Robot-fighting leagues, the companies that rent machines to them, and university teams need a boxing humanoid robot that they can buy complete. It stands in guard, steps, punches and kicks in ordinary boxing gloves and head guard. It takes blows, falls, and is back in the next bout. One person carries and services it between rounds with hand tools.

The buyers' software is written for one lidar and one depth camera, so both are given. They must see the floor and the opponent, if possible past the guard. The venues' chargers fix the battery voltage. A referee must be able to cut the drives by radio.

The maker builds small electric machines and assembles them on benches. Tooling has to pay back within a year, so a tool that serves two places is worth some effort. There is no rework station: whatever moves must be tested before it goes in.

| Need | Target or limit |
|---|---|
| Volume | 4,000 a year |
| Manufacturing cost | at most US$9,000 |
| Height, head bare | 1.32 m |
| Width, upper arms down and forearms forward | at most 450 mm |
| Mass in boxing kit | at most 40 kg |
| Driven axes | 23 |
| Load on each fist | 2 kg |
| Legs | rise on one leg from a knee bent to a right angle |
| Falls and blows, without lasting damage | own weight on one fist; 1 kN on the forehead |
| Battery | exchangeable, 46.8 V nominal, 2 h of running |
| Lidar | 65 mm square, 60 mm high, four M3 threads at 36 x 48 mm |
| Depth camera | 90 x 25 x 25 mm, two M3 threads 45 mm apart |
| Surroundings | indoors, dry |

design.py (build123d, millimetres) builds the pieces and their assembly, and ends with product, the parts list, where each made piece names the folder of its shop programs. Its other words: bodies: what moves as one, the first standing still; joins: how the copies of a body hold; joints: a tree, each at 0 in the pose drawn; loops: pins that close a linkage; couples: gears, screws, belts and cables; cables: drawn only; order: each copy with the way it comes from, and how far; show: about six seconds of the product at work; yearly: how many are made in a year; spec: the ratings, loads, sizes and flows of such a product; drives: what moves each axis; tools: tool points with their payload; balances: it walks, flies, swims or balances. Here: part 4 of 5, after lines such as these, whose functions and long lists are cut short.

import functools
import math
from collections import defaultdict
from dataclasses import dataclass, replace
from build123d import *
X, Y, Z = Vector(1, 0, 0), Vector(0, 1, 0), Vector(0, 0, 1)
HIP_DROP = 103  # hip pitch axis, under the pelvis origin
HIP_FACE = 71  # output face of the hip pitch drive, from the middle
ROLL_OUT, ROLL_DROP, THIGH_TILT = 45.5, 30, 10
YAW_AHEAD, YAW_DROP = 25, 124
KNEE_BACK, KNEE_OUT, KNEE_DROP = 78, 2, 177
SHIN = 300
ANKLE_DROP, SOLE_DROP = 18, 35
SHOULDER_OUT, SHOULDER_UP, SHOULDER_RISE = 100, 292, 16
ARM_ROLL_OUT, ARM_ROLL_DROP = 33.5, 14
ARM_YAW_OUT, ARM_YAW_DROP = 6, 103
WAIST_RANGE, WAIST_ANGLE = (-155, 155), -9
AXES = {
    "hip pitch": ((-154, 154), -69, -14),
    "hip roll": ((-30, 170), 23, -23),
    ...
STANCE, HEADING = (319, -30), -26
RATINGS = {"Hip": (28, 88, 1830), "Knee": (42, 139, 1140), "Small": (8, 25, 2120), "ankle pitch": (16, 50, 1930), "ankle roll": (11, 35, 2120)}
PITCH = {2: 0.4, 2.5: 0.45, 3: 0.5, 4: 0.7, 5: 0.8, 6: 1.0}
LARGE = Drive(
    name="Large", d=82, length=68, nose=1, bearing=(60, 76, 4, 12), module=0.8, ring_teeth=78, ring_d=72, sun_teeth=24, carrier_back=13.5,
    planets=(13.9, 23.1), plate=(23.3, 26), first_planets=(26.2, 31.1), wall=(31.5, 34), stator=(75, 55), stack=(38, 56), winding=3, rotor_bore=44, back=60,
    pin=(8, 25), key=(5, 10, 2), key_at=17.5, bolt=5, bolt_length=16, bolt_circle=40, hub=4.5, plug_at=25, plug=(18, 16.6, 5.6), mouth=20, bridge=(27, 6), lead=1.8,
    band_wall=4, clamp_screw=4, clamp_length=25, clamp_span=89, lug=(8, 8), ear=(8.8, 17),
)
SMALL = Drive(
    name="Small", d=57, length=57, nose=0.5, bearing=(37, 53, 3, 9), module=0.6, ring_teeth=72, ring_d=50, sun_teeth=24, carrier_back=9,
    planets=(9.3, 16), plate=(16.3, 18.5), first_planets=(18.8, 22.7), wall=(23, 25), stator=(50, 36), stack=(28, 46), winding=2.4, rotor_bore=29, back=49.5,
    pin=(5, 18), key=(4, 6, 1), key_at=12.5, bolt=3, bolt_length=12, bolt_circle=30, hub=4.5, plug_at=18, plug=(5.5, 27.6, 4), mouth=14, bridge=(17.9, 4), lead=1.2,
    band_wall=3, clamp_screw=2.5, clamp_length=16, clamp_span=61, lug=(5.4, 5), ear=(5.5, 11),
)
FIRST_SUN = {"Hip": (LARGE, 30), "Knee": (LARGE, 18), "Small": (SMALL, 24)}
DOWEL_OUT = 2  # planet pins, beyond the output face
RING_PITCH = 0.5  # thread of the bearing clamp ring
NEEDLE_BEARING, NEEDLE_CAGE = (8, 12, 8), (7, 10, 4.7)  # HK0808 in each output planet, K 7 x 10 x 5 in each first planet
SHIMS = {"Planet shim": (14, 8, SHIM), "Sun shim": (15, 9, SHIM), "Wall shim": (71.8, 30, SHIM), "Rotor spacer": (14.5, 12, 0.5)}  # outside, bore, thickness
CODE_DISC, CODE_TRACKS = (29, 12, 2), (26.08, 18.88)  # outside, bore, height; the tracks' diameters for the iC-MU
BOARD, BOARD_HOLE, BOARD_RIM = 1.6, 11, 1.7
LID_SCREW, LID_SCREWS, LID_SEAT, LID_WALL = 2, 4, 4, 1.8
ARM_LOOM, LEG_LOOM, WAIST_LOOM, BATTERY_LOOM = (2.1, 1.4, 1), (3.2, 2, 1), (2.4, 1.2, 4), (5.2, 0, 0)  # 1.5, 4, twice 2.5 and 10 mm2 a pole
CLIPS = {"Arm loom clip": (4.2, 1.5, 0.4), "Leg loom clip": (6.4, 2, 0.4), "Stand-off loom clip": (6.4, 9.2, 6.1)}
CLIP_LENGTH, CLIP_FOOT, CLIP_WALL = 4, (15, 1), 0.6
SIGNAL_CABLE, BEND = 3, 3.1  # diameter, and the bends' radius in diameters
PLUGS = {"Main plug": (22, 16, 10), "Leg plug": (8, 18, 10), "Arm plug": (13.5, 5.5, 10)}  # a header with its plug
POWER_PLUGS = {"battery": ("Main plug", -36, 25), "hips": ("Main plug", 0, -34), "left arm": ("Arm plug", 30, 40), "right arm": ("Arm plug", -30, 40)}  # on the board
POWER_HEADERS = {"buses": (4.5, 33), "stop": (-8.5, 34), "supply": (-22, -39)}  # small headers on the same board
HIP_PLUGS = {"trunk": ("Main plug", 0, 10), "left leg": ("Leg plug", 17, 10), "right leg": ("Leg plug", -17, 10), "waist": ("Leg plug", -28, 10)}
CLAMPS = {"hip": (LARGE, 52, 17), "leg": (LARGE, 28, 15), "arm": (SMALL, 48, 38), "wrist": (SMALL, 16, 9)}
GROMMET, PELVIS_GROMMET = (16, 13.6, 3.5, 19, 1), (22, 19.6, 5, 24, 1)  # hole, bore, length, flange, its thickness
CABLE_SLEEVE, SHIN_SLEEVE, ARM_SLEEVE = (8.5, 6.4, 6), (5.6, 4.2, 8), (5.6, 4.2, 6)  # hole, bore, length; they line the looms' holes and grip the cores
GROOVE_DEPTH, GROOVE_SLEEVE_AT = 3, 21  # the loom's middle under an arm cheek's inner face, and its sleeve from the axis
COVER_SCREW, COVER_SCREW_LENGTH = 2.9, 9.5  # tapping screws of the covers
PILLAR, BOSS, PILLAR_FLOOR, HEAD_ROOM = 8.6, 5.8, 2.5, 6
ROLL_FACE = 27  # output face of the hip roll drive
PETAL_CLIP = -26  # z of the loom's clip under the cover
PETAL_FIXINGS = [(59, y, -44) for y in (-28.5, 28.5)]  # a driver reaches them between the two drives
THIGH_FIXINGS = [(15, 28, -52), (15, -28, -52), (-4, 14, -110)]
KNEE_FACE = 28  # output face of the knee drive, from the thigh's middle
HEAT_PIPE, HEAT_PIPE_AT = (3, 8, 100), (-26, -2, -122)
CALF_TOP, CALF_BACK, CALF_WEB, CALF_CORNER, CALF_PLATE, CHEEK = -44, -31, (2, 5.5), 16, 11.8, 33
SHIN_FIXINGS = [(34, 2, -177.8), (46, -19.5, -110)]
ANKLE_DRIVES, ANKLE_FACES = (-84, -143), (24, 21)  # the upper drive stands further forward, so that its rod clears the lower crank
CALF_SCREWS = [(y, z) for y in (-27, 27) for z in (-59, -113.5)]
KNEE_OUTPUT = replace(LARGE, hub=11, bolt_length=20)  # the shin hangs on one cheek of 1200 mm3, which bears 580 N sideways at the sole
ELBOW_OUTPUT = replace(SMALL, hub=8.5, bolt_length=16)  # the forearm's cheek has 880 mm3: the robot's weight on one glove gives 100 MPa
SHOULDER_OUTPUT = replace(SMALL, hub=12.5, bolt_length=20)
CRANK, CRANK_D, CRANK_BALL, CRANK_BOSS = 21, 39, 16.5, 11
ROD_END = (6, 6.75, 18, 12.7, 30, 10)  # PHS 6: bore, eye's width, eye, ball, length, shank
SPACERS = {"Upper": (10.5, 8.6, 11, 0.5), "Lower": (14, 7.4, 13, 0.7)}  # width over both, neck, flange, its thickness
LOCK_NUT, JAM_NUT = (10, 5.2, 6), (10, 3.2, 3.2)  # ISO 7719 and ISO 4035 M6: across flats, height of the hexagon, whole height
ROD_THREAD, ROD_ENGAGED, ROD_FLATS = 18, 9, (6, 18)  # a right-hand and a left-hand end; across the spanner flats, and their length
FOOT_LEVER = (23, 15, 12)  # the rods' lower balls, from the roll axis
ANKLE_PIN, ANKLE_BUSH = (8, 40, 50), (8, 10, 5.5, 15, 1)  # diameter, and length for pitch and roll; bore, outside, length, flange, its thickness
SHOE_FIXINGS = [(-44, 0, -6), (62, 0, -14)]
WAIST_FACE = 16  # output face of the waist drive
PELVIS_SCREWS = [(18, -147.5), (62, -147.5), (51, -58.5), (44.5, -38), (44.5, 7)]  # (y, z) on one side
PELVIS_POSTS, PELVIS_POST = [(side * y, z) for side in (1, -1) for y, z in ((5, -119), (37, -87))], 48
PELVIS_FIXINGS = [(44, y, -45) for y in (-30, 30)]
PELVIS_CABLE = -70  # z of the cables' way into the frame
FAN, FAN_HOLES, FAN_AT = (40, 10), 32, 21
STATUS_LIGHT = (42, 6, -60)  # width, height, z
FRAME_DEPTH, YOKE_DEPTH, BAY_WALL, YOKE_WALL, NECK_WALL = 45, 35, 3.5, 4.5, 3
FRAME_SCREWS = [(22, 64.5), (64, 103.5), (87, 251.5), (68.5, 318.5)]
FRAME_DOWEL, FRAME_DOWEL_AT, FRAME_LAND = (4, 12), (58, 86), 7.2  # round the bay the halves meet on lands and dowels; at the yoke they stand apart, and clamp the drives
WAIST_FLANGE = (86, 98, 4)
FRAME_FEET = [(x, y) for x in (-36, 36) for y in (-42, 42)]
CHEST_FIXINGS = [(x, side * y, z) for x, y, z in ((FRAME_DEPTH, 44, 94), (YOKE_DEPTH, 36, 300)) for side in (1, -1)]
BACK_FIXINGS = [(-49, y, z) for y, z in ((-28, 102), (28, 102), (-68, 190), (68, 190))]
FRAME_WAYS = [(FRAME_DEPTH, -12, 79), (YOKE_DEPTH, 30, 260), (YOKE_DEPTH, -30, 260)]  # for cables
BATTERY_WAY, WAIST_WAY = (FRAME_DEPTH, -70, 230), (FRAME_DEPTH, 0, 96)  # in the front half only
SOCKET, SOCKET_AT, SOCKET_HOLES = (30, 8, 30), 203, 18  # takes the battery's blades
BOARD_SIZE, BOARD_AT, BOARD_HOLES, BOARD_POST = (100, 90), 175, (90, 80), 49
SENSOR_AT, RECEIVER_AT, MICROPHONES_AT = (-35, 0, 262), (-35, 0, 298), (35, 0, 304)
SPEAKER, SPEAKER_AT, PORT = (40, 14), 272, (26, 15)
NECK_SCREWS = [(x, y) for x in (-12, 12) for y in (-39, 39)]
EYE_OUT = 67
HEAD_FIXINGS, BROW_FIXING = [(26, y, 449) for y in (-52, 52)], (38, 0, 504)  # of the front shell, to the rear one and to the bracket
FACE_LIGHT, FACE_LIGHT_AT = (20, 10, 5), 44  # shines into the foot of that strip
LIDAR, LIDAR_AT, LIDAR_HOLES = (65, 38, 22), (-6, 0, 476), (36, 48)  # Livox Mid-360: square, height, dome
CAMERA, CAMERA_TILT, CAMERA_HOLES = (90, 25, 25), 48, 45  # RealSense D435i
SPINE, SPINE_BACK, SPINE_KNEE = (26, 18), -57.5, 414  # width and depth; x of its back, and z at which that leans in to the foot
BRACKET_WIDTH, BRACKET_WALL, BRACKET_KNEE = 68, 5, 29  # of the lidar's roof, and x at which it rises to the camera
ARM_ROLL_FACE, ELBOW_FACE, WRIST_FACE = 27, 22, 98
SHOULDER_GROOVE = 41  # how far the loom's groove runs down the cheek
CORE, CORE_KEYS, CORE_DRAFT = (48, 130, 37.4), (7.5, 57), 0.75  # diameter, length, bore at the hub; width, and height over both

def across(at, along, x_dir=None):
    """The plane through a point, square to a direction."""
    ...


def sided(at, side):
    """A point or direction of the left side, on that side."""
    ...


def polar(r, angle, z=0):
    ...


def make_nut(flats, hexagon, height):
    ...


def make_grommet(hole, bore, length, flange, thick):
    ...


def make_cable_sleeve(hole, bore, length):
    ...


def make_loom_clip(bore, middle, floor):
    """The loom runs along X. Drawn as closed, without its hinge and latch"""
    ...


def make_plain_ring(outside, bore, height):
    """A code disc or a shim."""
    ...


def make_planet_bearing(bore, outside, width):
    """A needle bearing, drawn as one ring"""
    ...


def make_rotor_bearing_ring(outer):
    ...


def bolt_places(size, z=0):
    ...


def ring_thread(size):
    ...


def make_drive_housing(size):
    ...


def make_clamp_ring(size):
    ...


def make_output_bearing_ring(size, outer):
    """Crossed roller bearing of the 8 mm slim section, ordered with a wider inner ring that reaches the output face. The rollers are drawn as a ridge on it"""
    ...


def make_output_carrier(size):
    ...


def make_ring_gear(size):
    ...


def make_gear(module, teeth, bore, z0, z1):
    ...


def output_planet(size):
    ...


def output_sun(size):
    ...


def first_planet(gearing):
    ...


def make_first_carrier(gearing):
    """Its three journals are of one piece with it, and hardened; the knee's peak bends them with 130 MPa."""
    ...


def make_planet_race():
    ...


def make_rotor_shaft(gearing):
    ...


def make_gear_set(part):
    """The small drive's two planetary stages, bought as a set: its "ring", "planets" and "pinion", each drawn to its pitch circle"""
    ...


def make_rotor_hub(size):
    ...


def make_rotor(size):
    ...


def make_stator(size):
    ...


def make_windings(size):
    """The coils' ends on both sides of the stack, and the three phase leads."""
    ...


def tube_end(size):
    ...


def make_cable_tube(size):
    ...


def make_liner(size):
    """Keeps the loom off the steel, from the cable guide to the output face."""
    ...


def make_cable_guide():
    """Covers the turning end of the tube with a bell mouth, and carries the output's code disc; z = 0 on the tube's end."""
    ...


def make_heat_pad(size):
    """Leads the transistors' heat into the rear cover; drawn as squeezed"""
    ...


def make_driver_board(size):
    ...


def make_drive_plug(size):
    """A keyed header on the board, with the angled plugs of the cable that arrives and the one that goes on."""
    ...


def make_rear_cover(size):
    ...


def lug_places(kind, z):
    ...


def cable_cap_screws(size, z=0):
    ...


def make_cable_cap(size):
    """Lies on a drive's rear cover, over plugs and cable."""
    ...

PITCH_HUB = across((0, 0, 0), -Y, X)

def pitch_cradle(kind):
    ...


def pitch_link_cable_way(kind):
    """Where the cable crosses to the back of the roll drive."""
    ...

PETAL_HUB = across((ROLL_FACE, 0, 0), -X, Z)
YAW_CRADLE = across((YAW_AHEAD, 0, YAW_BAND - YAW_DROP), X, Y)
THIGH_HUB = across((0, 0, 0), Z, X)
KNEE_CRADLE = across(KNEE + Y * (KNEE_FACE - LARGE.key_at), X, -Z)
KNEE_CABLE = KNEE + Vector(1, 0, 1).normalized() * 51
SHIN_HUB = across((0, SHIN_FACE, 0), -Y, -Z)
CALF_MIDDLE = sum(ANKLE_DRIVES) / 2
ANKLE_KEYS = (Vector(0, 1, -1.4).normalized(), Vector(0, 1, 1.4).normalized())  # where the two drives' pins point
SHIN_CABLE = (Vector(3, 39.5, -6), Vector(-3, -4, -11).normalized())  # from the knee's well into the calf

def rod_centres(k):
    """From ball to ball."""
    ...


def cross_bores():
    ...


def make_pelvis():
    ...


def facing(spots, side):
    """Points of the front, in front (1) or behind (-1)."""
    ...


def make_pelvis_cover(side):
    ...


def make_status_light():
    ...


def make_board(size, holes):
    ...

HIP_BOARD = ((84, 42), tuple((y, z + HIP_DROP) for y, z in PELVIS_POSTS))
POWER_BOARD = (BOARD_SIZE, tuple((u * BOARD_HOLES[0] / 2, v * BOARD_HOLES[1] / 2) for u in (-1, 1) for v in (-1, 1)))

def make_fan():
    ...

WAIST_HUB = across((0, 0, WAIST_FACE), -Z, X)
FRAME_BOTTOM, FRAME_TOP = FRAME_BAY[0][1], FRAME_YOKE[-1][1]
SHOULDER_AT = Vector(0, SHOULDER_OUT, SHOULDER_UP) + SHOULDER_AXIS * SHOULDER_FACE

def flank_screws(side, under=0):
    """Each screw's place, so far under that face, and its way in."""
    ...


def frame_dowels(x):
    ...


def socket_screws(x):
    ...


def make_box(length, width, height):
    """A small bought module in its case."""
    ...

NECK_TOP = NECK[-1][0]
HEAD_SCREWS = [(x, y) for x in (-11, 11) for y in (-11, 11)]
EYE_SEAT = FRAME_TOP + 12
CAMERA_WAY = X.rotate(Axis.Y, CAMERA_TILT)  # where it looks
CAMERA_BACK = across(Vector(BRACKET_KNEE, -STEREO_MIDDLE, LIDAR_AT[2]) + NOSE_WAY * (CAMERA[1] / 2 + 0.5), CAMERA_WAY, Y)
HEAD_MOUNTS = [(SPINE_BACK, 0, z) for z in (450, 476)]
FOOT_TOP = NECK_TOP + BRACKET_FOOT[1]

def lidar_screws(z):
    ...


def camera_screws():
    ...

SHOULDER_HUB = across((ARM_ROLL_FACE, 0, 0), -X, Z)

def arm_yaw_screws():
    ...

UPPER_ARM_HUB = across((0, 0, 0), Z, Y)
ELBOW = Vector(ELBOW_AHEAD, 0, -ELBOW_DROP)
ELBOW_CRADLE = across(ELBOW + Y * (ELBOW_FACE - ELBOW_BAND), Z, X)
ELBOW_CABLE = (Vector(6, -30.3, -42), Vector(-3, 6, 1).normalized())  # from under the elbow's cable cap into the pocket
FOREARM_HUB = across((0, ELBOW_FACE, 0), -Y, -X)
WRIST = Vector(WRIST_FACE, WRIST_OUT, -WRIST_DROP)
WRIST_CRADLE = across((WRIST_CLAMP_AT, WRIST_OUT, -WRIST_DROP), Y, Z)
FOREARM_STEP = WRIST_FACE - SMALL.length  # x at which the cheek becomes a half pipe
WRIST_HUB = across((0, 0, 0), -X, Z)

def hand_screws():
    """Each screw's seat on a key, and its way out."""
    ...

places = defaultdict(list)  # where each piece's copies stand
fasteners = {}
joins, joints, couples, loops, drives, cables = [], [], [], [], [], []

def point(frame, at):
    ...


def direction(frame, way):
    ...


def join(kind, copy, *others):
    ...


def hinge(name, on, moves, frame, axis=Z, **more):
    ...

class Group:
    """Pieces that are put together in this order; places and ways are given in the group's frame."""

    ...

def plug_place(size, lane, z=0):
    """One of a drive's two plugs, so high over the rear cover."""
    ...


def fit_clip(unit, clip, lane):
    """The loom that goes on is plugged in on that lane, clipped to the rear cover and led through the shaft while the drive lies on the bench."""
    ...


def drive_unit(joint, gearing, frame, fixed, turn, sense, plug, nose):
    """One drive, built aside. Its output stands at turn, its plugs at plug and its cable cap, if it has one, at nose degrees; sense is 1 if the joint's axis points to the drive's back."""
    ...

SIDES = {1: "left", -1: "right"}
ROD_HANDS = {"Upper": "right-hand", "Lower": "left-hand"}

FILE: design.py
def leg_axes(side):
    """Each axis from the one before, and its direction."""
    return {
        "hip pitch": (Pos(0, side * HIP_FACE, -HIP_DROP) * Rot(0, -THIGH_TILT, 0), Y),
        "hip roll": (Pos(0, side * ROLL_OUT, -ROLL_DROP), X),
        "hip yaw": (Pos(YAW_AHEAD, 0, -YAW_DROP), Z),
        "knee": (Pos(-KNEE_BACK, side * KNEE_OUT, -KNEE_DROP) * Rot(0, THIGH_TILT, 0), Y),
        "ankle pitch": (Pos(0, 0, -SHIN), Y),
        "ankle roll": (Pos(0, 0, -ANKLE_DROP), X),
    }


def arm_axes(side):
    return {
        "shoulder pitch": (Pos(sided(SHOULDER_AT, side)) * Rot(side * SHOULDER_RISE, 0, 0), Y),
        "shoulder roll": (Pos(0, side * ARM_ROLL_OUT, -ARM_ROLL_DROP) * Rot(-side * SHOULDER_RISE, 0, 0), X),
        "shoulder yaw": (Pos(0, side * ARM_YAW_OUT, -ARM_YAW_DROP), Z),
        "elbow": (Pos(ELBOW), Y),
        "wrist": (Pos(sided(WRIST, side)), X),
    }


def chain(axes, side, frame):
    """The frames of a limb's links, as drawn."""
    links = {}
    for axis, (at, about) in axes.items():
        frame = links[f"{SIDES[side]} {axis}"] = frame * at * Rot(*(about * AXES[axis][1 + (side < 0)]))
    return links


frames = {"pelvis": Pos(*STANCE, SOLE_DROP) * Rot(0, 0, HEADING) * chain(leg_axes(1), 1, Location())["left ankle roll"].inverse()}
frames["waist"] = frames["pelvis"] * Rot(0, 0, WAIST_ANGLE)
units = {}


def limb(axes, side, parent):
    frames.update(chain(axes, side, frames[parent]))
    for axis, (_, about) in axes.items():
        name, (low, high), angle = f"{SIDES[side]} {axis}", AXES[axis][0], AXES[axis][1 + (side < 0)]
        low, high = (low, high) if side > 0 or about == Y else (-high, -low)
        hinge(name, parent, name, frames[name], about, range=[low - angle, high - angle])
        parent = name


def sided_plane(plane, side):
    return across(sided(plane.origin, side), sided(plane.z_dir, side), sided(plane.x_dir, side)).location


def rate(joint, motor, kind, **more):
    drives.append({"joint": joint, "by": motor, **dict(zip(("rated", "peak", "speed"), RATINGS[kind])), **more})


def drive_of(name, gearing, hub, key, plug=0, nose=None, clip=None):
    """A joint's drive. hub: its output, on the link that moves; key: where its pin points, on the link before; clip: that of the loom in its shaft, and its lane."""
    joint, output = next(joint for joint in joints if joint["name"] == name), frames[name] * hub
    plane = across(output.position, direction(output, Z), direction(frames[joint["on"]], key))
    turn = math.degrees(math.atan2(direction(output, X).dot(plane.y_dir), direction(output, X).dot(plane.x_dir)))
    joint["at"] = list(point(output, Z * FIRST_SUN[gearing][0].bearing[2]))
    units[name] = drive_unit(name, gearing, plane.location, joint["on"], turn, round(plane.z_dir.dot(Vector(joint["axis"]))), plug, nose)
    if clip:
        fit_clip(units[name], *clip)
    if "crank" not in name:
        rate(name, units[name].motor, gearing)
    return units[name]


# ---------------------------------------------------------------- Assembly


def bolt_on(group, name, piece, hub, at=Location(), link_from=None, screws_from=None, size=None, grooved=False):
    """Sets a link on its drive's pins and screws it down; a grooved one has the loom's sleeve bonded in first."""
    size, way = size or units[name].size, direction(hub, -Z)
    group.on(name)
    if grooved:
        aside = Group(f"{name} link", group.frame, name)
        link = aside.put(piece)
        join("glue", link, aside.put("Arm cable sleeve", -way, hub * across((-GROOVE_SLEEVE_AT, 0, -GROOVE_DEPTH), -X).location, travel=10))
        group.take(aside, way, 60)
    else:
        link = group.put(piece, way, at, travel=60 if link_from is None else 2 * DOWEL_OUT, before=link_from)
    group.on(name, hub)
    group.screws("ISO10642", size.bolt, size.bolt_length, bolt_places(size, -size.hub), -Z, before=screws_from)
    return link


def clamp_in(group, unit, link, cradle, kind, cap, before=None):
    """Lays a drive into a link's cradle, and draws the cap shut over it."""
    size = unit.size
    group.on(unit.body, cradle * Rot(180, 0, 0))
    group.take(unit, Z, 90 if before is None else 12, before)
    join("clamp", unit.housing, link, group.put(cap, Z, travel=60))
    group.screws("ISO4762", size.clamp_screw, size.clamp_length, lug_places(kind, size.ear[1]), Z)
    if unit.nose is not None:
        group.frame = unit.frame * Pos(0, 0, size.length) * Rot(0, 0, unit.nose)
        group.put(f"{size.name} cable cap", Z, travel=15)
        group.screws("ISO4762", LID_SCREW, 14, cable_cap_screws(size, 2), Z)


def cover_on(group, piece, way, fixings, sunk=0):
    """A cover whose screws come from behind, through the casting."""
    group.put(piece, way, travel=60)
    group.screws("TAPPING", COVER_SCREW, COVER_SCREW_LENGTH, [Vector(at) - way * PILLAR_FLOOR for at in fixings], -way, sunk=sunk)


def well_screws(group, fixings, way):
    group.screws("TAPPING", COVER_SCREW, COVER_SCREW_LENGTH, [Vector(at) + way * PILLAR_FLOOR for at in fixings], way)


def close_well(group, piece, link, hub, size, notch):
    group.on(group.body)
    out = direction(hub, -Z)
    join("glue", link, group.put(piece, out, across(point(hub, Z * -size.hub), out, notch).location, travel=20))


def stick(group, piece, base, at, way):
    join("glue", base, group.put(piece, way, across(at, way, Y).location, travel=15))


def grommets(group, wall, spots, way, piece="Grommet", travel=10):
    join("press", wall, *group.step([group.copy(piece, across(at, way).location) for at in spots], way, travel))


def plugged_board(group, piece, at, plugs):
    """A board that faces forward, with the headers of its looms."""
    board = Group(piece.lower(), group.frame * across(at, X, Y).location, group.body)
    join("solder", board.put(piece), *board.step([board.copy(plug, Pos(u, v, BOARD)) for plug, u, v in plugs.values()], Z, 10))
    group.take(board, X, 20)


def build_pelvis(robot):
    rear = robot.put("Pelvis half", at=Rot(0, 0, 180))
    seated = [drive_of(f"{SIDES[side]} hip pitch", "Hip", pitch_turn(side) * PITCH_HUB.location, -X, -90 if side > 0 else 180, clip=("Leg loom clip", 1)) for side in SIDES]
    seated.append(drive_of("waist", "Hip", WAIST_HUB.location, -X, 180, clip=("Stand-off loom clip", 0)))
    for unit in seated:
        robot.take(unit, X, 90)
    front = robot.put("Pelvis half", X, travel=60)
    for half in (rear, front):
        join("clamp", half, *(unit.housing for unit in seated))
    for way in (1, -1):
        robot.screws("ISO4762", LARGE.clamp_screw, LARGE.clamp_length, [(way * LARGE.ear[1], way * y, z) for y, z in PELVIS_SCREWS], X * way)
    grommets(robot, front, [(LARGE.d / 2 + LARGE.band_wall, 0, PELVIS_CABLE)], X, "Pelvis grommet")
    plugged_board(robot, "Hip board", (PELVIS_POST, 0, -HIP_DROP), HIP_PLUGS)
    robot.screws("ISO4762", 3, 8, [(PELVIS_POST + BOARD, y, z) for y, z in PELVIS_POSTS], X)
    robot.step([robot.copy("Hip fan", across((-PELVIS_POST, side * FAN_AT, -HIP_DROP), -X, Z * -side).location) for side in SIDES], -X, 20)
    robot.screws("ISO4762", 3, 16, [(-PELVIS_POST - FAN[1], y, z) for y, z in PELVIS_POSTS], -X)


def pitch_turn(side):
    """A pitch link serves on the right side turned round."""
    return Rot(0, 0, 180 * (side < 0))


def build_leg(robot, side):
    hand, whose = SIDES[side], SIDES[side].capitalize()
    link = bolt_on(robot, f"{hand} hip pitch", "Hip pitch link", pitch_turn(side) * PITCH_HUB.location, pitch_turn(side))
    robot.on(f"{hand} hip pitch")
    grommets(robot, link, [sided(pitch_link_cable_way("hip"), side) - X * (CLAMPS["hip"][1] / 2 + 2)], -X, "Cable sleeve")
    roll = drive_of(f"{hand} hip roll", "Knee", PETAL_HUB.location, Y * -side, 0, 45 * side, ("Leg loom clip", -side))
    clamp_in(robot, roll, link, sided_plane(pitch_cradle("hip"), side), "hip", "Hip cap")

    link = bolt_on(robot, f"{hand} hip roll", "Hip roll link", PETAL_HUB.location)
    robot.on(f"{hand} hip roll")
    join("glue", link, robot.put("Stand-off loom clip", X, across((ROLL_FACE + LARGE.hub, 0, PETAL_CLIP), X, Z).location, travel=30))
    cover_on(robot, "Hip cover", X, PETAL_FIXINGS)
    clamp_in(robot, drive_of(f"{hand} hip yaw", "Hip", THIGH_HUB.location, X, clip=("Leg loom clip", -side)), link, YAW_CRADLE.location, "leg", "Leg cap", Y)

    link = bolt_on(robot, f"{hand} hip yaw", f"{whose} thigh", THIGH_HUB.location, screws_from=X)
    robot.on(f"{hand} hip yaw")
    join("glue", link, robot.put("Knee heat pipe", X, Pos(sided(HEAT_PIPE_AT, side)), travel=70))
    grommets(robot, link, [sided(KNEE_CABLE - Y * 29, side)], Y * -side, "Cable sleeve")
    cover_on(robot, f"{whose} thigh cover", X, [sided(at, side) for at in THIGH_FIXINGS])
    hub = sided_plane(SHIN_HUB, side)
    clamp_in(robot, drive_of(f"{hand} knee", "Knee", hub, X, 45 * (side + 1), 45 * side, ("Arm loom clip", 1)), link, sided_plane(KNEE_CRADLE, side), "leg", "Leg cap")

    link = bolt_on(robot, f"{hand} knee", f"{whose} shin", hub, link_from=-Z, size=KNEE_OUTPUT)
    robot.on(f"{hand} knee")
    start, slant = (sided(at, side) for at in SHIN_CABLE)
    grommets(robot, link, [start + slant * 21], -slant, "Shin cable sleeve", 45)
    close_well(robot, "Knee disc", link, hub, KNEE_OUTPUT, -Z)
    build_ankle(robot, side, link)


def crank_frame(side, k):
    """Where a crank stands, in the shin's frame, when its rod reaches the foot. The upper one points outward."""
    shin, out = frames[f"{SIDES[side]} knee"], side * (1, -1)[k]
    lever = point(shin.inverse() * frames[f"{SIDES[side]} ankle roll"], sided(FOOT_LEVER, out)) - Vector(ANKLE_FACES[k] + CRANK_BALL, 0, ANKLE_DRIVES[k])
    opening = math.acos((lever.length**2 + CRANK**2 - rod_centres(k) ** 2) / (2 * CRANK * math.hypot(lever.Y, lever.Z)))
    arm = Vector(0, lever.Y, lever.Z).rotate(Axis.X, out * math.degrees(opening))
    return across((ANKLE_FACES[k], 0, ANKLE_DRIVES[k]), -X, -arm).location


def build_ankle(robot, side, shin):
    hand = SIDES[side]
    knee, pitch, roll = f"{hand} knee", f"{hand} ankle pitch", f"{hand} ankle roll"
    cranks = [f"{hand} {level} crank" for level in ("upper", "lower")]
    robot.on(knee)
    for k, crank in enumerate(cranks):
        frames[crank] = frames[knee] * crank_frame(side, k)
        hinge(crank, knee, crank, frames[crank])
        robot.take(drive_of(crank, "Small", Location(), sided(ANKLE_KEYS[k], side), 180 * (1 - k)), -X, 70)
        join("glue", units[crank].housing, shin)  # retaining compound takes the play out of seat and keyway
    robot.put("Calf plate", -X, travel=20)
    robot.screws("ISO4762", 3, 12, [(CALF_BACK - 6, y, z) for y, z in CALF_SCREWS], -X)
    for crank, joint, other in zip(cranks, (pitch, roll), (roll, pitch)):
        bolt_on(robot, crank, "Ankle crank", Location())
        rate(joint, units[crank].motor, joint.removeprefix(f"{hand} "), **{"with": other})

    cross = Group(f"{hand} cross", frames[pitch], pitch)
    block_ = cross.put("Ankle cross")
    for cut in cross_bores():
        for at, way in ((cut.at, -cut.along), (cut.at + cut.along * cut.depth, cut.along)):
            join("press", block_, cross.put("Ankle bush", way, across(at, way).location, travel=10))
    foot = Group(f"{hand} foot", frames[roll], roll)
    frame = foot.put("Foot frame")
    foot.take(cross, Z, 40)
    join("press", frame, *foot.dowels(ANKLE_PIN[0], ANKLE_PIN[2], [X * (-ANKLE_PIN[2] / 2)], X))
    cover_on(foot, "Shoe", Z, SHOE_FIXINGS)
    join("glue", frame, foot.put("Sole", -Z, travel=10))
    robot.on(pitch)
    robot.take(foot, -Z, 40)
    robot.on(knee)
    join("press", shin, *robot.dowels(*ANKLE_PIN[:2], [(0, -side * ANKLE_PIN[1] / 2, -SHIN)], Y * side))

    for k, crank in enumerate(cranks):
        build_tie_rod(robot, k, crank, roll, side * (1, -1)[k])
    robot.on(roll)
    seat = Vector(FOOT_LEVER) + Y * (SPACERS["Lower"][0] / 2)
    robot.screws("ISO4762", ROD_END[0], 55, [sided(seat, side)], Y * side)
    robot.put("Lock nut", Y * -side, across(sided(seat, -side), Y * -side).location, travel=10)
    robot.on(knee)
    cover_on(robot, f"{hand.capitalize()} shin cover", X, [sided(at, side) for at in SHIN_FIXINGS], 90)


def build_tie_rod(robot, k, crank, foot, out):
    name = crank.replace("crank", "rod")
    balls = [(crank, point(frames[crank], (-CRANK, 0, -CRANK_BALL)), direction(frames[crank], -Z)), (foot, point(frames[foot], sided(FOOT_LEVER, out)), direction(frames[foot], Y * out))]
    up = (balls[0][1] - balls[1][1]).normalized()
    joints.append({"name": name, "type": "ball", "on": crank, "moves": name, "at": list(balls[0][1]), "axis": list(balls[0][2])})
    loops.append({"between": [name, foot], "at": list(balls[1][1]), "type": "ball"})
    tie = Group(name, Location(), name)
    tie.put(("Long tie rod", "Short tie rod")[k], at=across(balls[1][1] + up * ROD_END[4], up).location)
    for (body, at, pin), way, thread in zip(balls, (up, -up), ROD_HANDS):
        tie.put(f"{thread} jam nut", way, across(at - way * ROD_END[4], -way).location, travel=20)
        end = tie.copy(f"{thread} rod end", across(at, way, pin.cross(way)).location)
        tie.step([end, tie.copy(f"{thread} rod end ball", across(at, pin).location * Rot(90, 0, 0), body)], way, 15)
    robot.frame = Location()
    robot.take(tie, balls[0][2] + balls[1][2] + up * 0.8, 40)
    _, at, pin = balls[0]
    robot.screws("ISO4762", ROD_END[0], 20, [at + pin * (SPACERS["Upper"][0] / 2)], pin, crank)


def build_torso(robot):
    bolt_on(robot, "waist", "Waist bracket", WAIST_HUB.location)
    torso = Group("torso", frames["waist"], "waist")
    front = torso.put("Front frame")
    join("press", front, *torso.dowels(*FRAME_DOWEL, frame_dowels(FRAME_DOWEL[1] / 2), -X))
    torso.put("Battery socket", -X, across(sum(socket_screws(FRAME_DEPTH - BAY_WALL), Vector()) / 2, -X, Z).location, travel=50)
    torso.screws("ISO4762", 3, 8, socket_screws(FRAME_DEPTH), X)
    seated = [drive_of(f"{SIDES[side]} shoulder pitch", "Small", pitch_turn(side) * PITCH_HUB.location, X, clip=("Arm loom clip", -side)) for side in SIDES]
    for unit in seated:
        torso.take(unit, -X, 70)
    rear = torso.put("Rear frame", -X, Rot(0, 0, 180), travel=50)
    for half in (front, rear):
        join("clamp", half, *(unit.housing for unit in seated))
    for depth, spots in ((FRAME_DEPTH, FRAME_SCREWS[:2]), (YOKE_DEPTH, FRAME_SCREWS[2:])):
        torso.screws("ISO4762", 4, depth + 10, [(-depth, side * y, z) for y, z in spots for side in SIDES], -X)
    grommets(torso, front, [*FRAME_WAYS, BATTERY_WAY], X)
    grommets(torso, front, [WAIST_WAY], X, "Cable sleeve")
    grommets(torso, rear, facing(FRAME_WAYS, -1), -X)
    plugged_board(torso, "Power board", (BOARD_POST, 0, BOARD_AT), POWER_PLUGS)
    torso.put("Computer", -X, across((-BOARD_POST, 0, BOARD_AT), -X, -Y).location, travel=20)
    for way in (1, -1):
        torso.screws("ISO4762", 3, 8, [(way * (BOARD_POST + BOARD), y, BOARD_AT + z) for y, z in POWER_BOARD[1]], X * way)
    stick(torso, "Speaker", front, (YOKE_DEPTH, 0, SPEAKER_AT), X)
    stick(torso, "Microphone array", front, MICROPHONES_AT, X)
    stick(torso, "Inertial sensor", rear, SENSOR_AT, -X)
    stick(torso, "Stop receiver", rear, RECEIVER_AT, -X)
    robot.on("waist")
    robot.take(torso, X, 140)
    for way in (1, -1):
        robot.screws("ISO4762", 5, 12, [(x, y, FRAME_BOTTOM - WAIST_FLANGE[2]) for x, y in FRAME_FEET if x * way > 0], -Z, before=X * way)
    return front, rear


def close_trunk(robot, frame_halves):
    """The trunk's covers go on when torso and head stand on the pelvis, and every loom is plugged into its board."""
    robot.on("pelvis")
    join("glue", robot.put("Pelvis front cover", X, travel=80), robot.put("Status light", X, travel=15))
    robot.put("Pelvis rear cover", -X, travel=80)
    for way in (1, -1):
        well_screws(robot, facing(PELVIS_FIXINGS, way), X * way)
    robot.on("waist")
    robot.put("Chest shell", X, travel=80)
    robot.screws("TAPPING", COVER_SCREW, COVER_SCREW_LENGTH, [(x - (BAY_WALL if x == FRAME_DEPTH else YOKE_WALL), y, z) for x, y, z in CHEST_FIXINGS], -X)
    robot.put("Back shell", -X, travel=80)
    well_screws(robot, BACK_FIXINGS, -X)
    for at, way in flank_screws(-1):
        robot.screws("ISO10642", 3, 8, [at], -way)
    join("snap", robot.put("Battery", Y, travel=190), *frame_halves)


def build_head(robot):
    neck = Group("neck", frames["waist"], "waist")
    grommets(neck, neck.put("Neck"), [Z * (NECK_TOP - 2 * NECK_WALL)], -Z)
    robot.take(neck, Z, 30)
    robot.screws("ISO4762", 4, 20, [(x, y, EYE_SEAT) for x, y in NECK_SCREWS], Z)
    robot.step([robot.copy("Lifting eye", Pos(0, side * EYE_OUT, EYE_SEAT)) for side in SIDES], Z, 20)
    bracket = robot.put("Head bracket", Z, travel=20)
    robot.screws("ISO4762", 4, 20, [(x, y, FOOT_TOP) for x, y in HEAD_SCREWS], Z)
    grommets(robot, bracket, [Z * FOOT_TOP], Z)
    stick(robot, "Face light", bracket, (FACE_LIGHT_AT, 0, FOOT_TOP), Z)
    robot.put("Lidar", Y, Pos(LIDAR_AT), travel=80)
    robot.screws("ISO4762", 3, 10, lidar_screws(LIDAR_AT[2] + BRACKET_WALL), Z)
    robot.put("Depth camera", CAMERA_WAY, CAMERA_BACK.location, travel=30)
    robot.screws("ISO4762", 3, 8, camera_screws(), -CAMERA_WAY)
    face = Group("face", frames["waist"], "waist")
    shell, strip = face.put("Head front shell"), face.put("Light strip", X, travel=40)
    join("glue", strip, shell, face.put("Visor", X, travel=40), face.put("Upper visor", X, travel=40))
    robot.take(face, X, 90)
    robot.screws("TAPPING", COVER_SCREW, 13, [Vector(BROW_FIXING) - X * BRACKET_WALL], -X)
    robot.put("Head rear shell", -X, travel=110)
    well_screws(robot, [*HEAD_MOUNTS, *HEAD_FIXINGS], -X)
    join("press", robot.put("Head guard", Z, travel=190), shell)  # its foam lining grips; its laces are left off


def build_arm(robot, side):
    hand, whose = SIDES[side], SIDES[side].capitalize()
    link = bolt_on(robot, f"{hand} shoulder pitch", "Shoulder pitch link", pitch_turn(side) * PITCH_HUB.location, pitch_turn(side))
    robot.on(f"{hand} shoulder pitch")
    grommets(robot, link, [sided(pitch_link_cable_way("arm"), side) - X * (CLAMPS["arm"][1] / 2 + 2)], -X, "Arm cable sleeve")
    roll = drive_of(f"{hand} shoulder roll", "Small", SHOULDER_HUB.location, Y * -side, 90 * side, clip=("Arm loom clip", side))
    clamp_in(robot, roll, link, sided_plane(pitch_cradle("arm"), side), "arm", "Arm cap")

    link = bolt_on(robot, f"{hand} shoulder roll", f"{whose} front shoulder", SHOULDER_HUB.location, size=SHOULDER_OUTPUT, grooved=True)
    close_well(robot, "Arm disc", link, SHOULDER_HUB.location, SHOULDER_OUTPUT, -Z)
    hub = sided_plane(UPPER_ARM_HUB, side)
    yaw = drive_of(f"{hand} shoulder yaw", "Small", hub, X, clip=("Arm loom clip", side))
    robot.take(yaw, -X, 60)
    halves = link, robot.put(f"{whose} rear shoulder", -X, travel=50)
    join("clamp", yaw.housing, *halves)  # with retaining compound in the skirt
    robot.screws("ISO4762", SMALL.clamp_screw, SMALL.clamp_length, [(-SMALL.ear[1], side * (ARM_YAW_OUT + at.X), at.Y) for at in arm_yaw_screws()], -X)

    link = bolt_on(robot, f"{hand} shoulder yaw", f"{whose} upper arm", hub)
    robot.on(f"{hand} shoulder yaw")
    start, slant = (sided(at, side) for at in ELBOW_CABLE)
    grommets(robot, link, [start + slant * 4], -slant, "Arm cable sleeve", 15)
    join("glue", link, robot.put(f"{whose} arm pad", X, travel=30))
    hub = sided_plane(FOREARM_HUB, side)
    clamp_in(robot, drive_of(f"{hand} elbow", "Small", hub, Z, 0, 0, ("Arm loom clip", -side)), link, sided_plane(ELBOW_CRADLE, side), "arm", "Arm cap")

    link = bolt_on(robot, f"{hand} elbow", f"{whose} forearm", hub, size=ELBOW_OUTPUT, grooved=True)
    close_well(robot, "Elbow disc", link, hub, ELBOW_OUTPUT, X)
    clamp_in(robot, drive_of(f"{hand} wrist", "Small", WRIST_HUB.location, Y * side, 180), link, sided_plane(WRIST_CRADLE, side), "wrist", "Wrist cap")

    bolt_on(robot, f"{hand} wrist", "Wrist core", WRIST_HUB.location)
    robot.on(f"{hand} wrist")
    fist = robot.put(f"{whose} hand", X, travel=CORE[1])
    for at, out in hand_screws():
        robot.screws("ISO4762", 4, 8, [at], out)
    join("press", robot.put(f"{whose} glove", X, travel=180), fist)  # its foam lining grips, drawn tight by the wrist strap


def build_robot():
    hinge("waist", "pelvis", "waist", frames["waist"], range=[limit - WAIST_ANGLE for limit in WAIST_RANGE])
    for side in SIDES:
        limb(leg_axes(side), side, "pelvis")
        limb(arm_axes(side), side, "waist")
    robot = Group("robot", frames["pelvis"], "pelvis")
    build_pelvis(robot)
    frame_halves = build_torso(robot)
    build_head(robot)
    close_trunk(robot, frame_halves)
    for side in SIDES:
        build_leg(robot, side)
        build_arm(robot, side)
    return robot.steps


# ---------------------------------------------------------------- Wiring


def run(radius, corners):
    """Straight runs between (link, point) corners, joined by arcs: (link, point, way) at their ends."""
    points = [at for _, at in corners]
    ways = [(b - a).normalized() for a, b in zip(points, points[1:])]
    leads = [0, *(radius * math.tan(math.radians(a.get_angle(b)) / 2) for a, b in zip(ways, ways[1:])), 0]
    through = []
    for k, way in enumerate(ways):
        length = (points[k + 1] - points[k]).length
        if leads[k] + leads[k + 1] < length - 1:
            through += [(corners[k][0], points[k] + way * leads[k], way), (corners[k + 1][0], points[k + 1] - way * leads[k + 1], way)]
        else:
            through.append((corners[k + 1][0], points[k] + way * (length * leads[k] / (leads[k] + leads[k + 1])), way))
    return [here for k, here in enumerate(through) if k == 0 or (here[1] - through[k - 1][1]).length > 0.3]


def lay(d, finish, through):
    cables.append({"d": d, "finish": finish, "through": [[link, list(at), list(way)] for link, at, way in through]})


def cable(d, *corners):
    lay(d, "black rubber", run(BEND * d, corners))


def loom(sizes, *corners, roll=0):
    """Two power cores side by side, or four in a square, with the signal pairs in the grooves between them. They lie flat in the first bend, or rolled by so many degrees."""
    core, lead, leads = sizes
    middle, groove = run((BEND + 0.5) * core, corners), math.sqrt(lead * (2 * core + lead)) / 2
    ways = [way for *_, way in middle]
    bends = [a.cross(b) for a, b in zip(ways, ways[1:])]
    flats = [next(bend for bend in bends if bend.length > 1e-3).normalized().rotate(Axis((0, 0, 0), ways[0]), roll)]
    for a, b, bend in zip(ways, ways[1:], bends):
        flats.append(flats[-1].rotate(Axis((0, 0, 0), bend), a.get_angle(b)) if bend.length > 1e-3 else flats[-1])
    strands = [(core, X * (way * core / 2)) for way in (1, -1)] + [(lead, Y * groove)] * leads
    if leads == 4:
        strands = [strand for k in range(4) for strand in ((core, polar(core / math.sqrt(2), 90 * k + 45)), (lead, polar(core / 2 + groove, 90 * k)))]
    for d, (aside, over, _) in strands:
        lay(d, "black plastic", [(link, at + flat * aside + way.cross(flat) * over, way) for (link, at, way), flat in zip(middle, flats)])


def along(link, *points, side=1):
    return [(link, point(frames[link], sided(at, side))) for at in points]


def plug_of(name, lane=None):
    """A drive's plug; without a lane, that of the loom that arrives."""
    unit = units[name]
    return unit.body, point(unit.board, plug_place(unit.size, lane or -unit.lane, unit.size.plug[2] / 2))


def board_plug(name):
    link, post, middle, plugs = ("waist", BOARD_POST, BOARD_AT, POWER_PLUGS) if name in POWER_PLUGS else ("pelvis", PELVIS_POST, -HIP_DROP, HIP_PLUGS)
    plug, u, v = plugs[name]
    return along(link, (post + BOARD + 0.6 * PLUGS[plug][2], u, middle + v))[0]


def header_of(name):
    u, v = POWER_HEADERS[name]
    return BOARD_POST + BOARD + 5, u, BOARD_AT + v


def through_shaft(name):
    """From a drive's plug through the clip and over the bell mouth into its lined shaft, where the cores twist with the joint."""
    unit, size = units[name], units[name].size
    behind = [(unit.body, point(unit.board, at)) for at in (plug_place(size, unit.lane, unit.loom_at), Z * (size.length + unit.loom_at))]
    return [*behind, (unit.moving, point(unit.frame, Z * size.bearing[3]))]


def wire_leg(side):
    pitch, roll, yaw, knee, upper, lower = (f"{SIDES[side]} {name}" for name in ("hip pitch", "hip roll", "hip yaw", "knee", "upper crank", "lower crank"))
    way, back, clipped = pitch_link_cable_way("hip"), ROLL_FACE - LARGE.length - 4.6, ROLL_FACE + LARGE.hub + CLIPS["Stand-off loom clip"][1]
    between_hips = [(16.5, 0, -68.5), (34.5, 2, -71), (50.5, 8.5, -67.5)] if side > 0 else [(26.5, -1, -75.5), (55, -3.5, -73.5), (56, -15, -82.5)]
    loom(LEG_LOOM, plug_of(pitch), *along("pelvis", *between_hips), board_plug(f"{SIDES[side]} leg"), roll=60 if side > 0 else -90)
    loom(LEG_LOOM, *through_shaft(pitch), *along(pitch, way, way + X * back, side=side), plug_of(roll))
    loom(LEG_LOOM, *through_shaft(roll), *along(roll, (clipped, 0, 0), (clipped, 0, PETAL_CLIP - 5)), plug_of(yaw))
    loom(LEG_LOOM, *through_shaft(yaw), *along(yaw, (0, 0, -40), (-17, -9, -116), KNEE_CABLE - Y * 11, KNEE_CABLE + Y * (KNEE_FACE - LARGE.length - 4.6), side=side), plug_of(knee))
    start, slant = SHIN_CABLE
    loom(ARM_LOOM, *through_shaft(knee), *along(knee, (0, 36.5, 0), start + slant * 10, start + slant * 57, (-38.2, 17, -57.5), side=side), plug_of(upper, side))
    loom(ARM_LOOM, plug_of(upper, -side), *along(knee, (-38.2, 0, CALF_MIDDLE + 10)), plug_of(lower, -side), roll=90)


def wire_arm(side):
    pitch, roll, yaw, elbow, wrist = (f"{SIDES[side]} {name}" for name in ("shoulder pitch", "shoulder roll", "shoulder yaw", "elbow", "wrist"))
    way, back = pitch_link_cable_way("arm"), ARM_ROLL_FACE - SMALL.length - 4
    start, slant = ELBOW_CABLE
    cheek, groove = ARM_ROLL_FACE + GROOVE_DEPTH, ELBOW_FACE + GROOVE_DEPTH
    loom(ARM_LOOM, board_plug(f"{SIDES[side]} arm"), *along("waist", (54, 30, 262), (20, 30, 262), side=side), plug_of(pitch))
    loom(ARM_LOOM, *through_shaft(pitch), *along(pitch, way, way + X * back, side=side), plug_of(roll))
    loom(ARM_LOOM, *through_shaft(roll), *along(roll, (cheek, 0, 0), (cheek, 0, 5 - SHOULDER_GROOVE)), plug_of(yaw))
    loom(ARM_LOOM, *through_shaft(yaw), *along(yaw, start + slant * 24, start, (17, -31.5, -47), (15, -39.5, -54.5), side=side), plug_of(elbow))
    loom(ARM_LOOM, *through_shaft(elbow), *along(elbow, (0, groove, 0), (FOREARM_STEP - 2.3, groove, 0), side=side), plug_of(wrist, side))

def wire_trunk():
    clipped = WAIST_FACE - LARGE.length - units["waist"].loom_at
    flank = (SPINE[0] + SIGNAL_CABLE) / 2 + 0.5
    up_the_spine = [(-2, 2, 300), (-2, 2, FOOT_TOP + 7), (-18, flank, FOOT_TOP + 9), (-48, flank, SPINE_KNEE + 6), (-48, flank, 460)]
    loom(BATTERY_LOOM, *along("waist", (22, -71.8, 210), (22.5, -71.3, 234.5), (63.5, -71.5, 225.5)), board_plug("battery"), roll=45)
    loom(WAIST_LOOM, board_plug("hips"), *along("waist", (56, 0, 96), (0, 0, 96), (0, 0, 0)), *along("pelvis", (0, 0, clipped), (20, 0, clipped), (56, 0, PELVIS_CABLE + 4.5)), board_plug("trunk"))
    loom(LEG_LOOM, board_plug("waist"), *along("pelvis", (57.5, -26, -72.5), (52, -5.5, -69.5), (27, -9, -69)), plug_of("waist", 1), roll=75)
    cable(SIGNAL_CABLE, *along("pelvis", (53, -36, -120), (57, -36, -108), (55, -33, -75), (57, -16, STATUS_LIGHT[2])))
    for side in SIDES:
        cable(SIGNAL_CABLE, *along("pelvis", (53, 10, -120), (44, 8, -140), (18, 8, -152), (-18, 8, -152), (-44, 8, -140), (-53, 8, -123), side=side))
    cable(SIGNAL_CABLE, *along("waist", header_of("buses"), (58, 26.5, 257), (-58, 26.5, 257), (-55, 27, 219)))
    cable(SIGNAL_CABLE, *along("waist", header_of("supply"), (57, *FRAME_WAYS[0][1:]), (-57, *FRAME_WAYS[0][1:]), (-52, -20, 136)))
    cable(SIGNAL_CABLE, *along("waist", (-55, 9, 219), (-58.5, 28.5, 264), (-12.5, 31.5, 262), *up_the_spine, (-37, 20, 460)))
    cable(SIGNAL_CABLE, *along("waist", (-55, -9, 219), (-56, -31, 264), (-10, -31, 264), *(sided(at, -1) for at in up_the_spine), (-44, -38, 468), (42, -38, 468)))
    cable(SIGNAL_CABLE, *along("waist", (-55, -27, 219), (-54, -30, 259), (-6, -30, 259), (2, 0, 300), (2, 0, FOOT_TOP + 5), (FACE_LIGHT_AT - 3, 0, FOOT_TOP + FACE_LIGHT[2] / 2)))
    cable(SIGNAL_CABLE, *along("waist", (-55, 4, 219), (-53, 4, 250), (-40, 4, 254)))
    cable(SIGNAL_CABLE, *along("waist", header_of("stop"), (58, -25.5, 257.5), (-42, -25.5, 257.5), (-43.5, -15, 288.5), (-38, -8, 294)))
    cable(SIGNAL_CABLE, *along("waist", (-55, 33, 219), (-54.5, 33.5, 258.5), (42.5, 33.5, 257.5), (42, 16, 264)))
    cable(SIGNAL_CABLE, *along("waist", (-55, -33, 219), (-54, -33, 256), (42, -33, 256), (44, -46, 269.5), (38, -23, 299)))


# ---------------------------------------------------------------- Product


def made(material, finish, *names, **more):
    return {name: {"folder": name.lower().replace(" ", "_"), "material": material, "finish": finish, **more} for name in names}


def bought(what, material, finish, grams, **more):
    """grams: of each piece, by its name."""
    return {name: {"bought": what, "material": material, "finish": finish, "grams": mass, **more} for name, mass in grams.items()}


def handed(*names):
    return [f"{hand.capitalize()} {name}" for name in names for hand in SIDES.values()]


def sized(*names):
    return [f"{size.name} {name}" for name in names for size in (LARGE, SMALL)]


def threads(d, spots, run, male=False, pitch=None):
    return [{"male": male, "d": d, "pitch": pitch or PITCH[d], "from": list(Vector(at)), "to": list(Vector(at) + run)} for at in spots]


def drive_pieces(size, motor, stator, windings, rotor, rating, outer, inner, plugs):
    kind, (bore, outside, front, back) = size.name, size.bearing
    motor, bearing = f"frameless torque motor {size.stator[0]} x {size.stack[1] - size.stack[0]}, 48 V, {motor}", f"crossed roller bearing {bore} x {outside} x {back}, sealed, {rating}"
    nose = [Z * size.nose], Z * (front - size.nose)
    return {
        **made(DIE_CAST, BLACK, f"{kind} drive housing", threads=threads(ring_thread(size), *nose, pitch=RING_PITCH)),
        **made("aluminium 6061-T6", "black anodised aluminium", f"{kind} clamp ring", threads=threads(ring_thread(size), *nose, True, RING_PITCH)),
        **bought(motor, "laminated silicon steel", "steel", {f"{kind} stator": stator}),
        **bought(motor, "copper", "copper", {f"{kind} windings": windings}),
        **bought(motor, "steel with neodymium magnets", "nickel", {f"{kind} rotor": rotor}),
        **bought(bearing, "bearing steel", "ground steel", {f"{kind} output bearing outer ring": outer, f"{kind} output bearing inner ring": inner}),
        **bought(f"keyed board header with two angled plugs, {plugs}", "PA6", "black plastic", {f"{kind} drive plug": 7 if size is LARGE else 3}),
        **bought(f"thin-wall nylon sleeving 8 x 0.2, {tube_end(size):.0f} long, one end flared", "PA6", "white plastic", {f"{kind} tube liner": 0.3}),
        **bought(f"self-adhesive thermal gap pad 1.5 x {size.bridge[1]}, 6 W/mK, die-cut", "silicone", "grey rubber", {f"{kind} heat pad": 1.5 if size is LARGE else 0.7}),
    }


def rod_pieces(end):
    what, d = f"rod end PHS 6, female, {ROD_HANDS[end]} thread, with two hardened spacers, {SPACERS[end][0]} wide, 7 kN", ROD_END[0]
    return {
        **bought(what, "steel", "steel", {f"{end} rod end": 19}, threads=threads(d, [Z * -ROD_END[4]], Z * (ROD_ENGAGED + 3))),
        **bought(what, "bearing steel", "ground steel", {f"{end} rod end ball": 7}),
        **bought(f"thin hexagon nut M6, {ROD_HANDS[end]} thread", "steel", "blackened steel", {f"{end} jam nut": 1.5}, threads=threads(d, [Vector()], Z * JAM_NUT[2])),
    }


DIE_CAST, GEAR_STEEL, ALLOY_STEEL, RACE_STEEL, PLASTIC = "aluminium A380", "case-hardening steel 16MnCr5", "alloy steel 42CrMo4", "bearing steel 100Cr6", "PC-ABS"
WAX_CAST = "aluminium A356"  # in temper T6, for the links that take the blows, whose thick places a die would leave porous
SILVER, BLACK, PINK = "#c6cad1 paint", "#1d1e22 paint", "#f0a59b plastic"

order = build_robot()
wire_trunk()
for each in SIDES:
    wire_leg(each)
    wire_arm(each)

pieces = {
    **drive_pieces(LARGE, "2 N m at 25 A, peak 6.4 N m at 80 A", 250, 62, 98, "8.7 kN", 48, 60, "3 + 2 poles, 60 V 40 A"),
    **drive_pieces(SMALL, "0.55 N m at 8.5 A, peak 1.7 N m at 26 A", 120, 18, 36, "full complement, 8.5 kN", 24, 35, "2 + 2 poles, 60 V 15 A, 30 A for a minute"),
    **made("aluminium 7075-T6", "aluminium", *sized("output carrier", "rotor hub")),
    **made("stainless steel 304", "stainless steel", *sized("cable tube")),
    **made(GEAR_STEEL, "steel", "Hip first carrier", "Knee first carrier", "Output planet", "Output sun", "Hip first planet", "Knee first planet", "Hip rotor shaft", "Knee rotor shaft", "Small rotor shaft"),
    **made(ALLOY_STEEL, "steel", "Ring gear"),
    **made("PA6", "white plastic", "Cable guide"),
    **made("FR4", "green", *sized("driver board"), "Power board", "Hip board"),
    **made(RACE_STEEL, "ground steel", "Planet race"),
    **made(WAX_CAST, BLACK, "Foot frame", "Head bracket"),
    **made(WAX_CAST, SILVER, *handed("shin", "front shoulder", "forearm")),
    **made(DIE_CAST, BLACK, *sized("rear cover"), "Pelvis half", "Hip pitch link", "Hip cap", "Calf plate", "Waist bracket", "Neck"),
    **made(DIE_CAST, SILVER, "Hip roll link", "Leg cap", "Shoulder pitch link", "Arm cap", "Wrist cap", *handed("thigh", "rear shoulder", "upper arm")),
    **made(DIE_CAST, "aluminium", "Front frame", "Rear frame", "Wrist core"),
    **made(ALLOY_STEEL, "blackened steel", "Ankle crank", "Ankle cross", "Long tie rod", "Short tie rod"),
    **made(PLASTIC, SILVER, "Chest shell", "Back shell", "Hip cover", "Knee disc", "Arm disc", "Elbow disc", *handed("thigh cover", "shin cover")),
    **made(PLASTIC, "#222328 plastic", *sized("cable cap"), "Pelvis front cover", "Pelvis rear cover", "Head front shell", "Head rear shell"),
    **made(PLASTIC, "#55585f plastic", "Shoe"),
    **made("PC", "#0c1018 plastic", "Visor", "Upper visor"),  # its tint passes the infrared of lidar and camera
    **made("PC", "#3d8bff plastic", "Light strip"),
    **made("rubber NR", "black rubber", "Sole", *handed("arm pad", "hand")),
    **bought(f"two-stage planetary gear set 16:1, {SMALL.ring_d} mm, hollow, peak 30 N m", "hardened steel", "steel", {"Gear set ring": 50, "Gear set planets": 58, "Gear set pinion": 1.5}),
    **bought("caged needle rollers in a steel cup, 8 x 12 x 8, 2.7 kN", "bearing steel", "bright steel", {"Needle bearing": 2.7}),
    **bought("needle roller and cage assembly K 7 x 10 x 5, 1.7 kN", "bearing steel", "bright steel", {"Needle cage": 0.7}),
    **{name: {"bought": f"hardened shim ring {bore} x {outside} x {thick}", "material": "spring steel", "finish": "bright steel"} for name, (outside, bore, thick) in SHIMS.items()},
    **bought("all-metal hexagon lock nut M6, class 10, ISO 7719", "steel", "zinc steel", {"Lock nut": 2.5}, threads=threads(ROD_END[0], [Vector()], Z * LOCK_NUT[2])),
    "Rotor bearing outer ring": {"bought": "BEARING 6801"},
    "Rotor bearing inner ring": {"bought": "BEARING 6801"},
    **bought("nonius encoder magnet disc 29 x 12 x 2, 32 and 31 pole pairs, on a steel back", "steel with ferrite", "dark grey paint", {"Code disc": 5}),
    **bought("keyed board header with plug, 2 + 8 poles, 60 V 60 A", "PA6", "yellow plastic", {"Main plug": 12}),
    **bought("keyed board header with angled plug, 3 + 2 poles, 60 V 40 A", "PA6", "black plastic", {"Leg plug": 3.5}),
    **bought("keyed board header with angled plug, 2 + 2 poles, 60 V 15 A, 30 A for a minute", "PA6", "black plastic", {"Arm plug": 1.5}),
    **rod_pieces("Upper"),
    **rod_pieces("Lower"),
    **bought("oil-filled flanged bush 8 x 10 x 5.5, flange 15, bore E7 as fitted", "sintered bronze", "bronze", {"Ankle bush": 2}),
    **bought("lifting eye bolt M5", "stainless steel", "stainless steel", {"Lifting eye": 9}, threads=threads(5, [Vector()], Z * -10, True)),
    **bought("flat heat pipe 8 x 3 x 100, 30 W", "copper", "copper", {"Knee heat pipe": 11}),
    **bought("centrifugal fan 40 x 10, 12 V 1.2 W", "PBT", "black plastic", {"Hip fan": 14}),
    **bought("LED light bar 42 x 6, 12 V 0.3 W", "PC", "#dfe6f5 plastic", {"Status light": 2}),
    **bought("LED module, blue, 5 V 0.5 W", "PC", "white plastic", {"Face light": 1}),
    **bought("cable grommet for a 16 mm hole", "rubber", "black rubber", {"Grommet": 0.4}),
    **bought("cable grommet for a 22 mm hole", "rubber", "black rubber", {"Pelvis grommet": 0.7}),
    **bought("cable grommet sleeve for an 8.5 mm hole", "rubber", "black rubber", {"Cable sleeve": 0.15}),
    **bought("cable grommet sleeve for a 5.6 mm hole", "rubber", "black rubber", {"Shin cable sleeve": 0.06}),
    **bought("cable grommet sleeve for a 5.6 mm hole, short", "rubber", "black rubber", {"Arm cable sleeve": 0.06}),
    **{name: {"bought": f"self-adhesive hinged clip for a bundle of {bore} mm, {middle + bore / 2 + CLIP_WALL:.0f} high", "material": "PA6", "finish": "black plastic"} for name, (bore, middle, _) in CLIPS.items()},
    **bought("lithium-ion battery pack 13S 46.8 V 9 Ah, 60 A, keyed, with protection, fuse, thermistor, switch and spring latches", "PC-ABS", SILVER, {"Battery": 2500}),
    **bought("blade battery connector 60 V 60 A", "PA6-GF30", "black plastic", {"Battery socket": 18}, threads=threads(3, [X * (way * SOCKET_HOLES / 2) for way in SIDES], Z * 6)),
    **bought("8-core computer module with heat sink and fan, 12 V 25 W", "aluminium", "black paint", {"Computer": 170}),
    **bought("speaker 40 mm, 4 ohm 5 W", "steel", "black paint", {"Speaker": 28}),
    **bought("array of four microphones, 3.3 V", "ABS", "black plastic", {"Microphone array": 4}),
    **bought("six-axis inertial sensor module, 5 V", "aluminium", "black paint", {"Inertial sensor": 6}),
    **bought("radio stop receiver module with a relay contact, 12 V", "ABS", "black plastic", {"Stop receiver": 4}),
    **bought("lidar Livox Mid-360, 12 V 6.5 W", "aluminium", "dark grey paint", {"Lidar": 265}, threads=threads(3, [at - Vector(LIDAR_AT) for at in lidar_screws(LIDAR_AT[2])], Z * -6)),
    **bought("depth camera RealSense D435i, 5 V 3.5 W", "aluminium", "aluminium", {"Depth camera": 75}, threads=threads(3, [X * (way * CAMERA_HOLES / 2) for way in SIDES], Z * 4)),
    **bought("boxing glove 10 oz, left", "foam and leather", PINK, {"Left glove": 285}),
    **bought("boxing glove 10 oz, right", "foam and leather", PINK, {"Right glove": 285}),
    **bought("open-faced boxing head guard, window 110 x 100", "foam and leather", "#f1dfe0 plastic", {"Head guard": 330}),
    **fasteners,
}


def pose(seconds, waist=0, **limbs):
    move = {"waist": waist}
    for side, hand in SIDES.items():
        for name, axes in (("leg", leg_axes(side)), ("arm", arm_axes(side))):
            move.update({f"{hand} {axis}": angle for axis, angle in zip(axes, limbs.get(f"{hand}_{name}", [0] * len(axes)))})
    return {"move": move, "seconds": seconds}


if __name__ == "__main__":
    assembly = Compound(children=[
        *[at * make_drive_housing(LARGE) for at in places["Large drive housing"]],  # Large drive housing
        *[at * make_clamp_ring(LARGE) for at in places["Large clamp ring"]],  # Large clamp ring
        *[at * make_output_carrier(LARGE) for at in places["Large output carrier"]],  # Large output carrier
        *[at * make_rotor_hub(LARGE) for at in places["Large rotor hub"]],  # Large rotor hub
        *[at * make_cable_tube(LARGE) for at in places["Large cable tube"]],  # Large cable tube
        *[at * make_liner(LARGE) for at in places["Large tube liner"]],  # Large tube liner
        *[at * make_driver_board(LARGE) for at in places["Large driver board"]],  # Large driver board
        *[at * make_rear_cover(LARGE) for at in places["Large rear cover"]],  # Large rear cover
        *[at * make_cable_cap(LARGE) for at in places["Large cable cap"]],  # Large cable cap
        *[at * make_stator(LARGE) for at in places["Large stator"]],  # Large stator
        *[at * make_windings(LARGE) for at in places["Large windings"]],  # Large windings
        *[at * make_rotor(LARGE) for at in places["Large rotor"]],  # Large rotor
        *[at * make_drive_plug(LARGE) for at in places["Large drive plug"]],  # Large drive plug
        *[at * make_output_bearing_ring(LARGE, True) for at in places["Large output bearing outer ring"]],  # Large output bearing outer ring
        *[at * make_output_bearing_ring(LARGE, False) for at in places["Large output bearing inner ring"]],  # Large output bearing inner ring
        *[at * make_drive_housing(SMALL) for at in places["Small drive housing"]],  # Small drive housing
        *[at * make_clamp_ring(SMALL) for at in places["Small clamp ring"]],  # Small clamp ring
        *[at * make_output_carrier(SMALL) for at in places["Small output carrier"]],  # Small output carrier
        *[at * make_rotor_hub(SMALL) for at in places["Small rotor hub"]],  # Small rotor hub
        *[at * make_cable_tube(SMALL) for at in places["Small cable tube"]],  # Small cable tube
        *[at * make_liner(SMALL) for at in places["Small tube liner"]],  # Small tube liner
        *[at * make_driver_board(SMALL) for at in places["Small driver board"]],  # Small driver board
        *[at * make_rear_cover(SMALL) for at in places["Small rear cover"]],  # Small rear cover
        *[at * make_cable_cap(SMALL) for at in places["Small cable cap"]],  # Small cable cap
        *[at * make_stator(SMALL) for at in places["Small stator"]],  # Small stator
        *[at * make_windings(SMALL) for at in places["Small windings"]],  # Small windings
        *[at * make_rotor(SMALL) for at in places["Small rotor"]],  # Small rotor
        *[at * make_drive_plug(SMALL) for at in places["Small drive plug"]],  # Small drive plug
        *[at * make_output_bearing_ring(SMALL, True) for at in places["Small output bearing outer ring"]],  # Small output bearing outer ring
        *[at * make_output_bearing_ring(SMALL, False) for at in places["Small output bearing inner ring"]],  # Small output bearing inner ring
        *[at * make_ring_gear(LARGE) for at in places["Ring gear"]],  # Ring gear
        *[at * make_gear(*output_planet(LARGE)) for at in places["Output planet"]],  # Output planet
        *[at * make_gear(*output_sun(LARGE)) for at in places["Output sun"]],  # Output sun
        *[at * make_gear(*first_planet("Hip")) for at in places["Hip first planet"]],  # Hip first planet
        *[at * make_first_carrier("Hip") for at in places["Hip first carrier"]],  # Hip first carrier
        *[at * make_gear(*first_planet("Knee")) for at in places["Knee first planet"]],  # Knee first planet
        *[at * make_first_carrier("Knee") for at in places["Knee first carrier"]],  # Knee first carrier
        *[at * make_rotor_shaft("Hip") for at in places["Hip rotor shaft"]],  # Hip rotor shaft
        *[at * make_rotor_shaft("Knee") for at in places["Knee rotor shaft"]],  # Knee rotor shaft
        *[at * make_rotor_shaft("Small") for at in places["Small rotor shaft"]],  # Small rotor shaft
        *[at * make_gear_set("ring") for at in places["Gear set ring"]],  # Gear set ring
        *[at * make_gear_set("planets") for at in places["Gear set planets"]],  # Gear set planets
        *[at * make_gear_set("pinion") for at in places["Gear set pinion"]],  # Gear set pinion
        *[at * make_planet_bearing(*NEEDLE_BEARING) for at in places["Needle bearing"]],  # Needle bearing
        *[at * make_planet_race() for at in places["Planet race"]],  # Planet race
        *[at * make_planet_bearing(*NEEDLE_CAGE) for at in places["Needle cage"]],  # Needle cage
        *[at * make_plain_ring(*SHIMS["Planet shim"]) for at in places["Planet shim"]],  # Planet shim
        *[at * make_plain_ring(*SHIMS["Sun shim"]) for at in places["Sun shim"]],  # Sun shim
        *[at * make_plain_ring(*SHIMS["Wall shim"]) for at in places["Wall shim"]],  # Wall shim
        *[at * make_plain_ring(*SHIMS["Rotor spacer"]) for at in places["Rotor spacer"]],  # Rotor spacer
        *[at * make_nut(*LOCK_NUT) for at in places["Lock nut"]],  # Lock nut
        *[at * make_rotor_bearing_ring(True) for at in places["Rotor bearing outer ring"]],  # Rotor bearing outer ring
        *[at * make_rotor_bearing_ring(False) for at in places["Rotor bearing inner ring"]],  # Rotor bearing inner ring
        *[at * make_plain_ring(*CODE_DISC) for at in places["Code disc"]],  # Code disc
        *[at * make_cable_guide() for at in places["Cable guide"]],  # Cable guide
        *[at * make_heat_pad(LARGE) for at in places["Large heat pad"]],  # Large heat pad
        *[at * make_heat_pad(SMALL) for at in places["Small heat pad"]],  # Small heat pad
        *[at * make_box(*PLUGS["Main plug"]) for at in places["Main plug"]],  # Main plug
        *[at * make_box(*PLUGS["Leg plug"]) for at in places["Leg plug"]],  # Leg plug
        *[at * make_box(*PLUGS["Arm plug"]) for at in places["Arm plug"]],  # Arm plug
        *[at * make_pelvis() for at in places["Pelvis half"]],  # Pelvis half
        *[at * make_pelvis_cover(1) for at in places["Pelvis front cover"]],  # Pelvis front cover
        *[at * make_pelvis_cover(-1) for at in places["Pelvis rear cover"]],  # Pelvis rear cover
        *[at * make_grommet(*GROMMET) for at in places["Grommet"]],  # Grommet
        *[at * make_grommet(*PELVIS_GROMMET) for at in places["Pelvis grommet"]],  # Pelvis grommet
        *[at * make_cable_sleeve(*CABLE_SLEEVE) for at in places["Cable sleeve"]],  # Cable sleeve
        *[at * make_cable_sleeve(*SHIN_SLEEVE) for at in places["Shin cable sleeve"]],  # Shin cable sleeve
        *[at * make_cable_sleeve(*ARM_SLEEVE) for at in places["Arm cable sleeve"]],  # Arm cable sleeve
        *[at * make_loom_clip(*CLIPS["Arm loom clip"]) for at in places["Arm loom clip"]],  # Arm loom clip
        *[at * make_loom_clip(*CLIPS["Leg loom clip"]) for at in places["Leg loom clip"]],  # Leg loom clip
        *[at * make_loom_clip(*CLIPS["Stand-off loom clip"]) for at in places["Stand-off loom clip"]],  # Stand-off loom clip
        *[at * make_box(*FACE_LIGHT) for at in places["Face light"]],  # Face light
        *[at * make_status_light() for at in places["Status light"]],  # Status light
        *[at * make_board(*HIP_BOARD) for at in places["Hip board"]],  # Hip board
        *[at * make_fan() for at in places["Hip fan"]],  # Hip fan
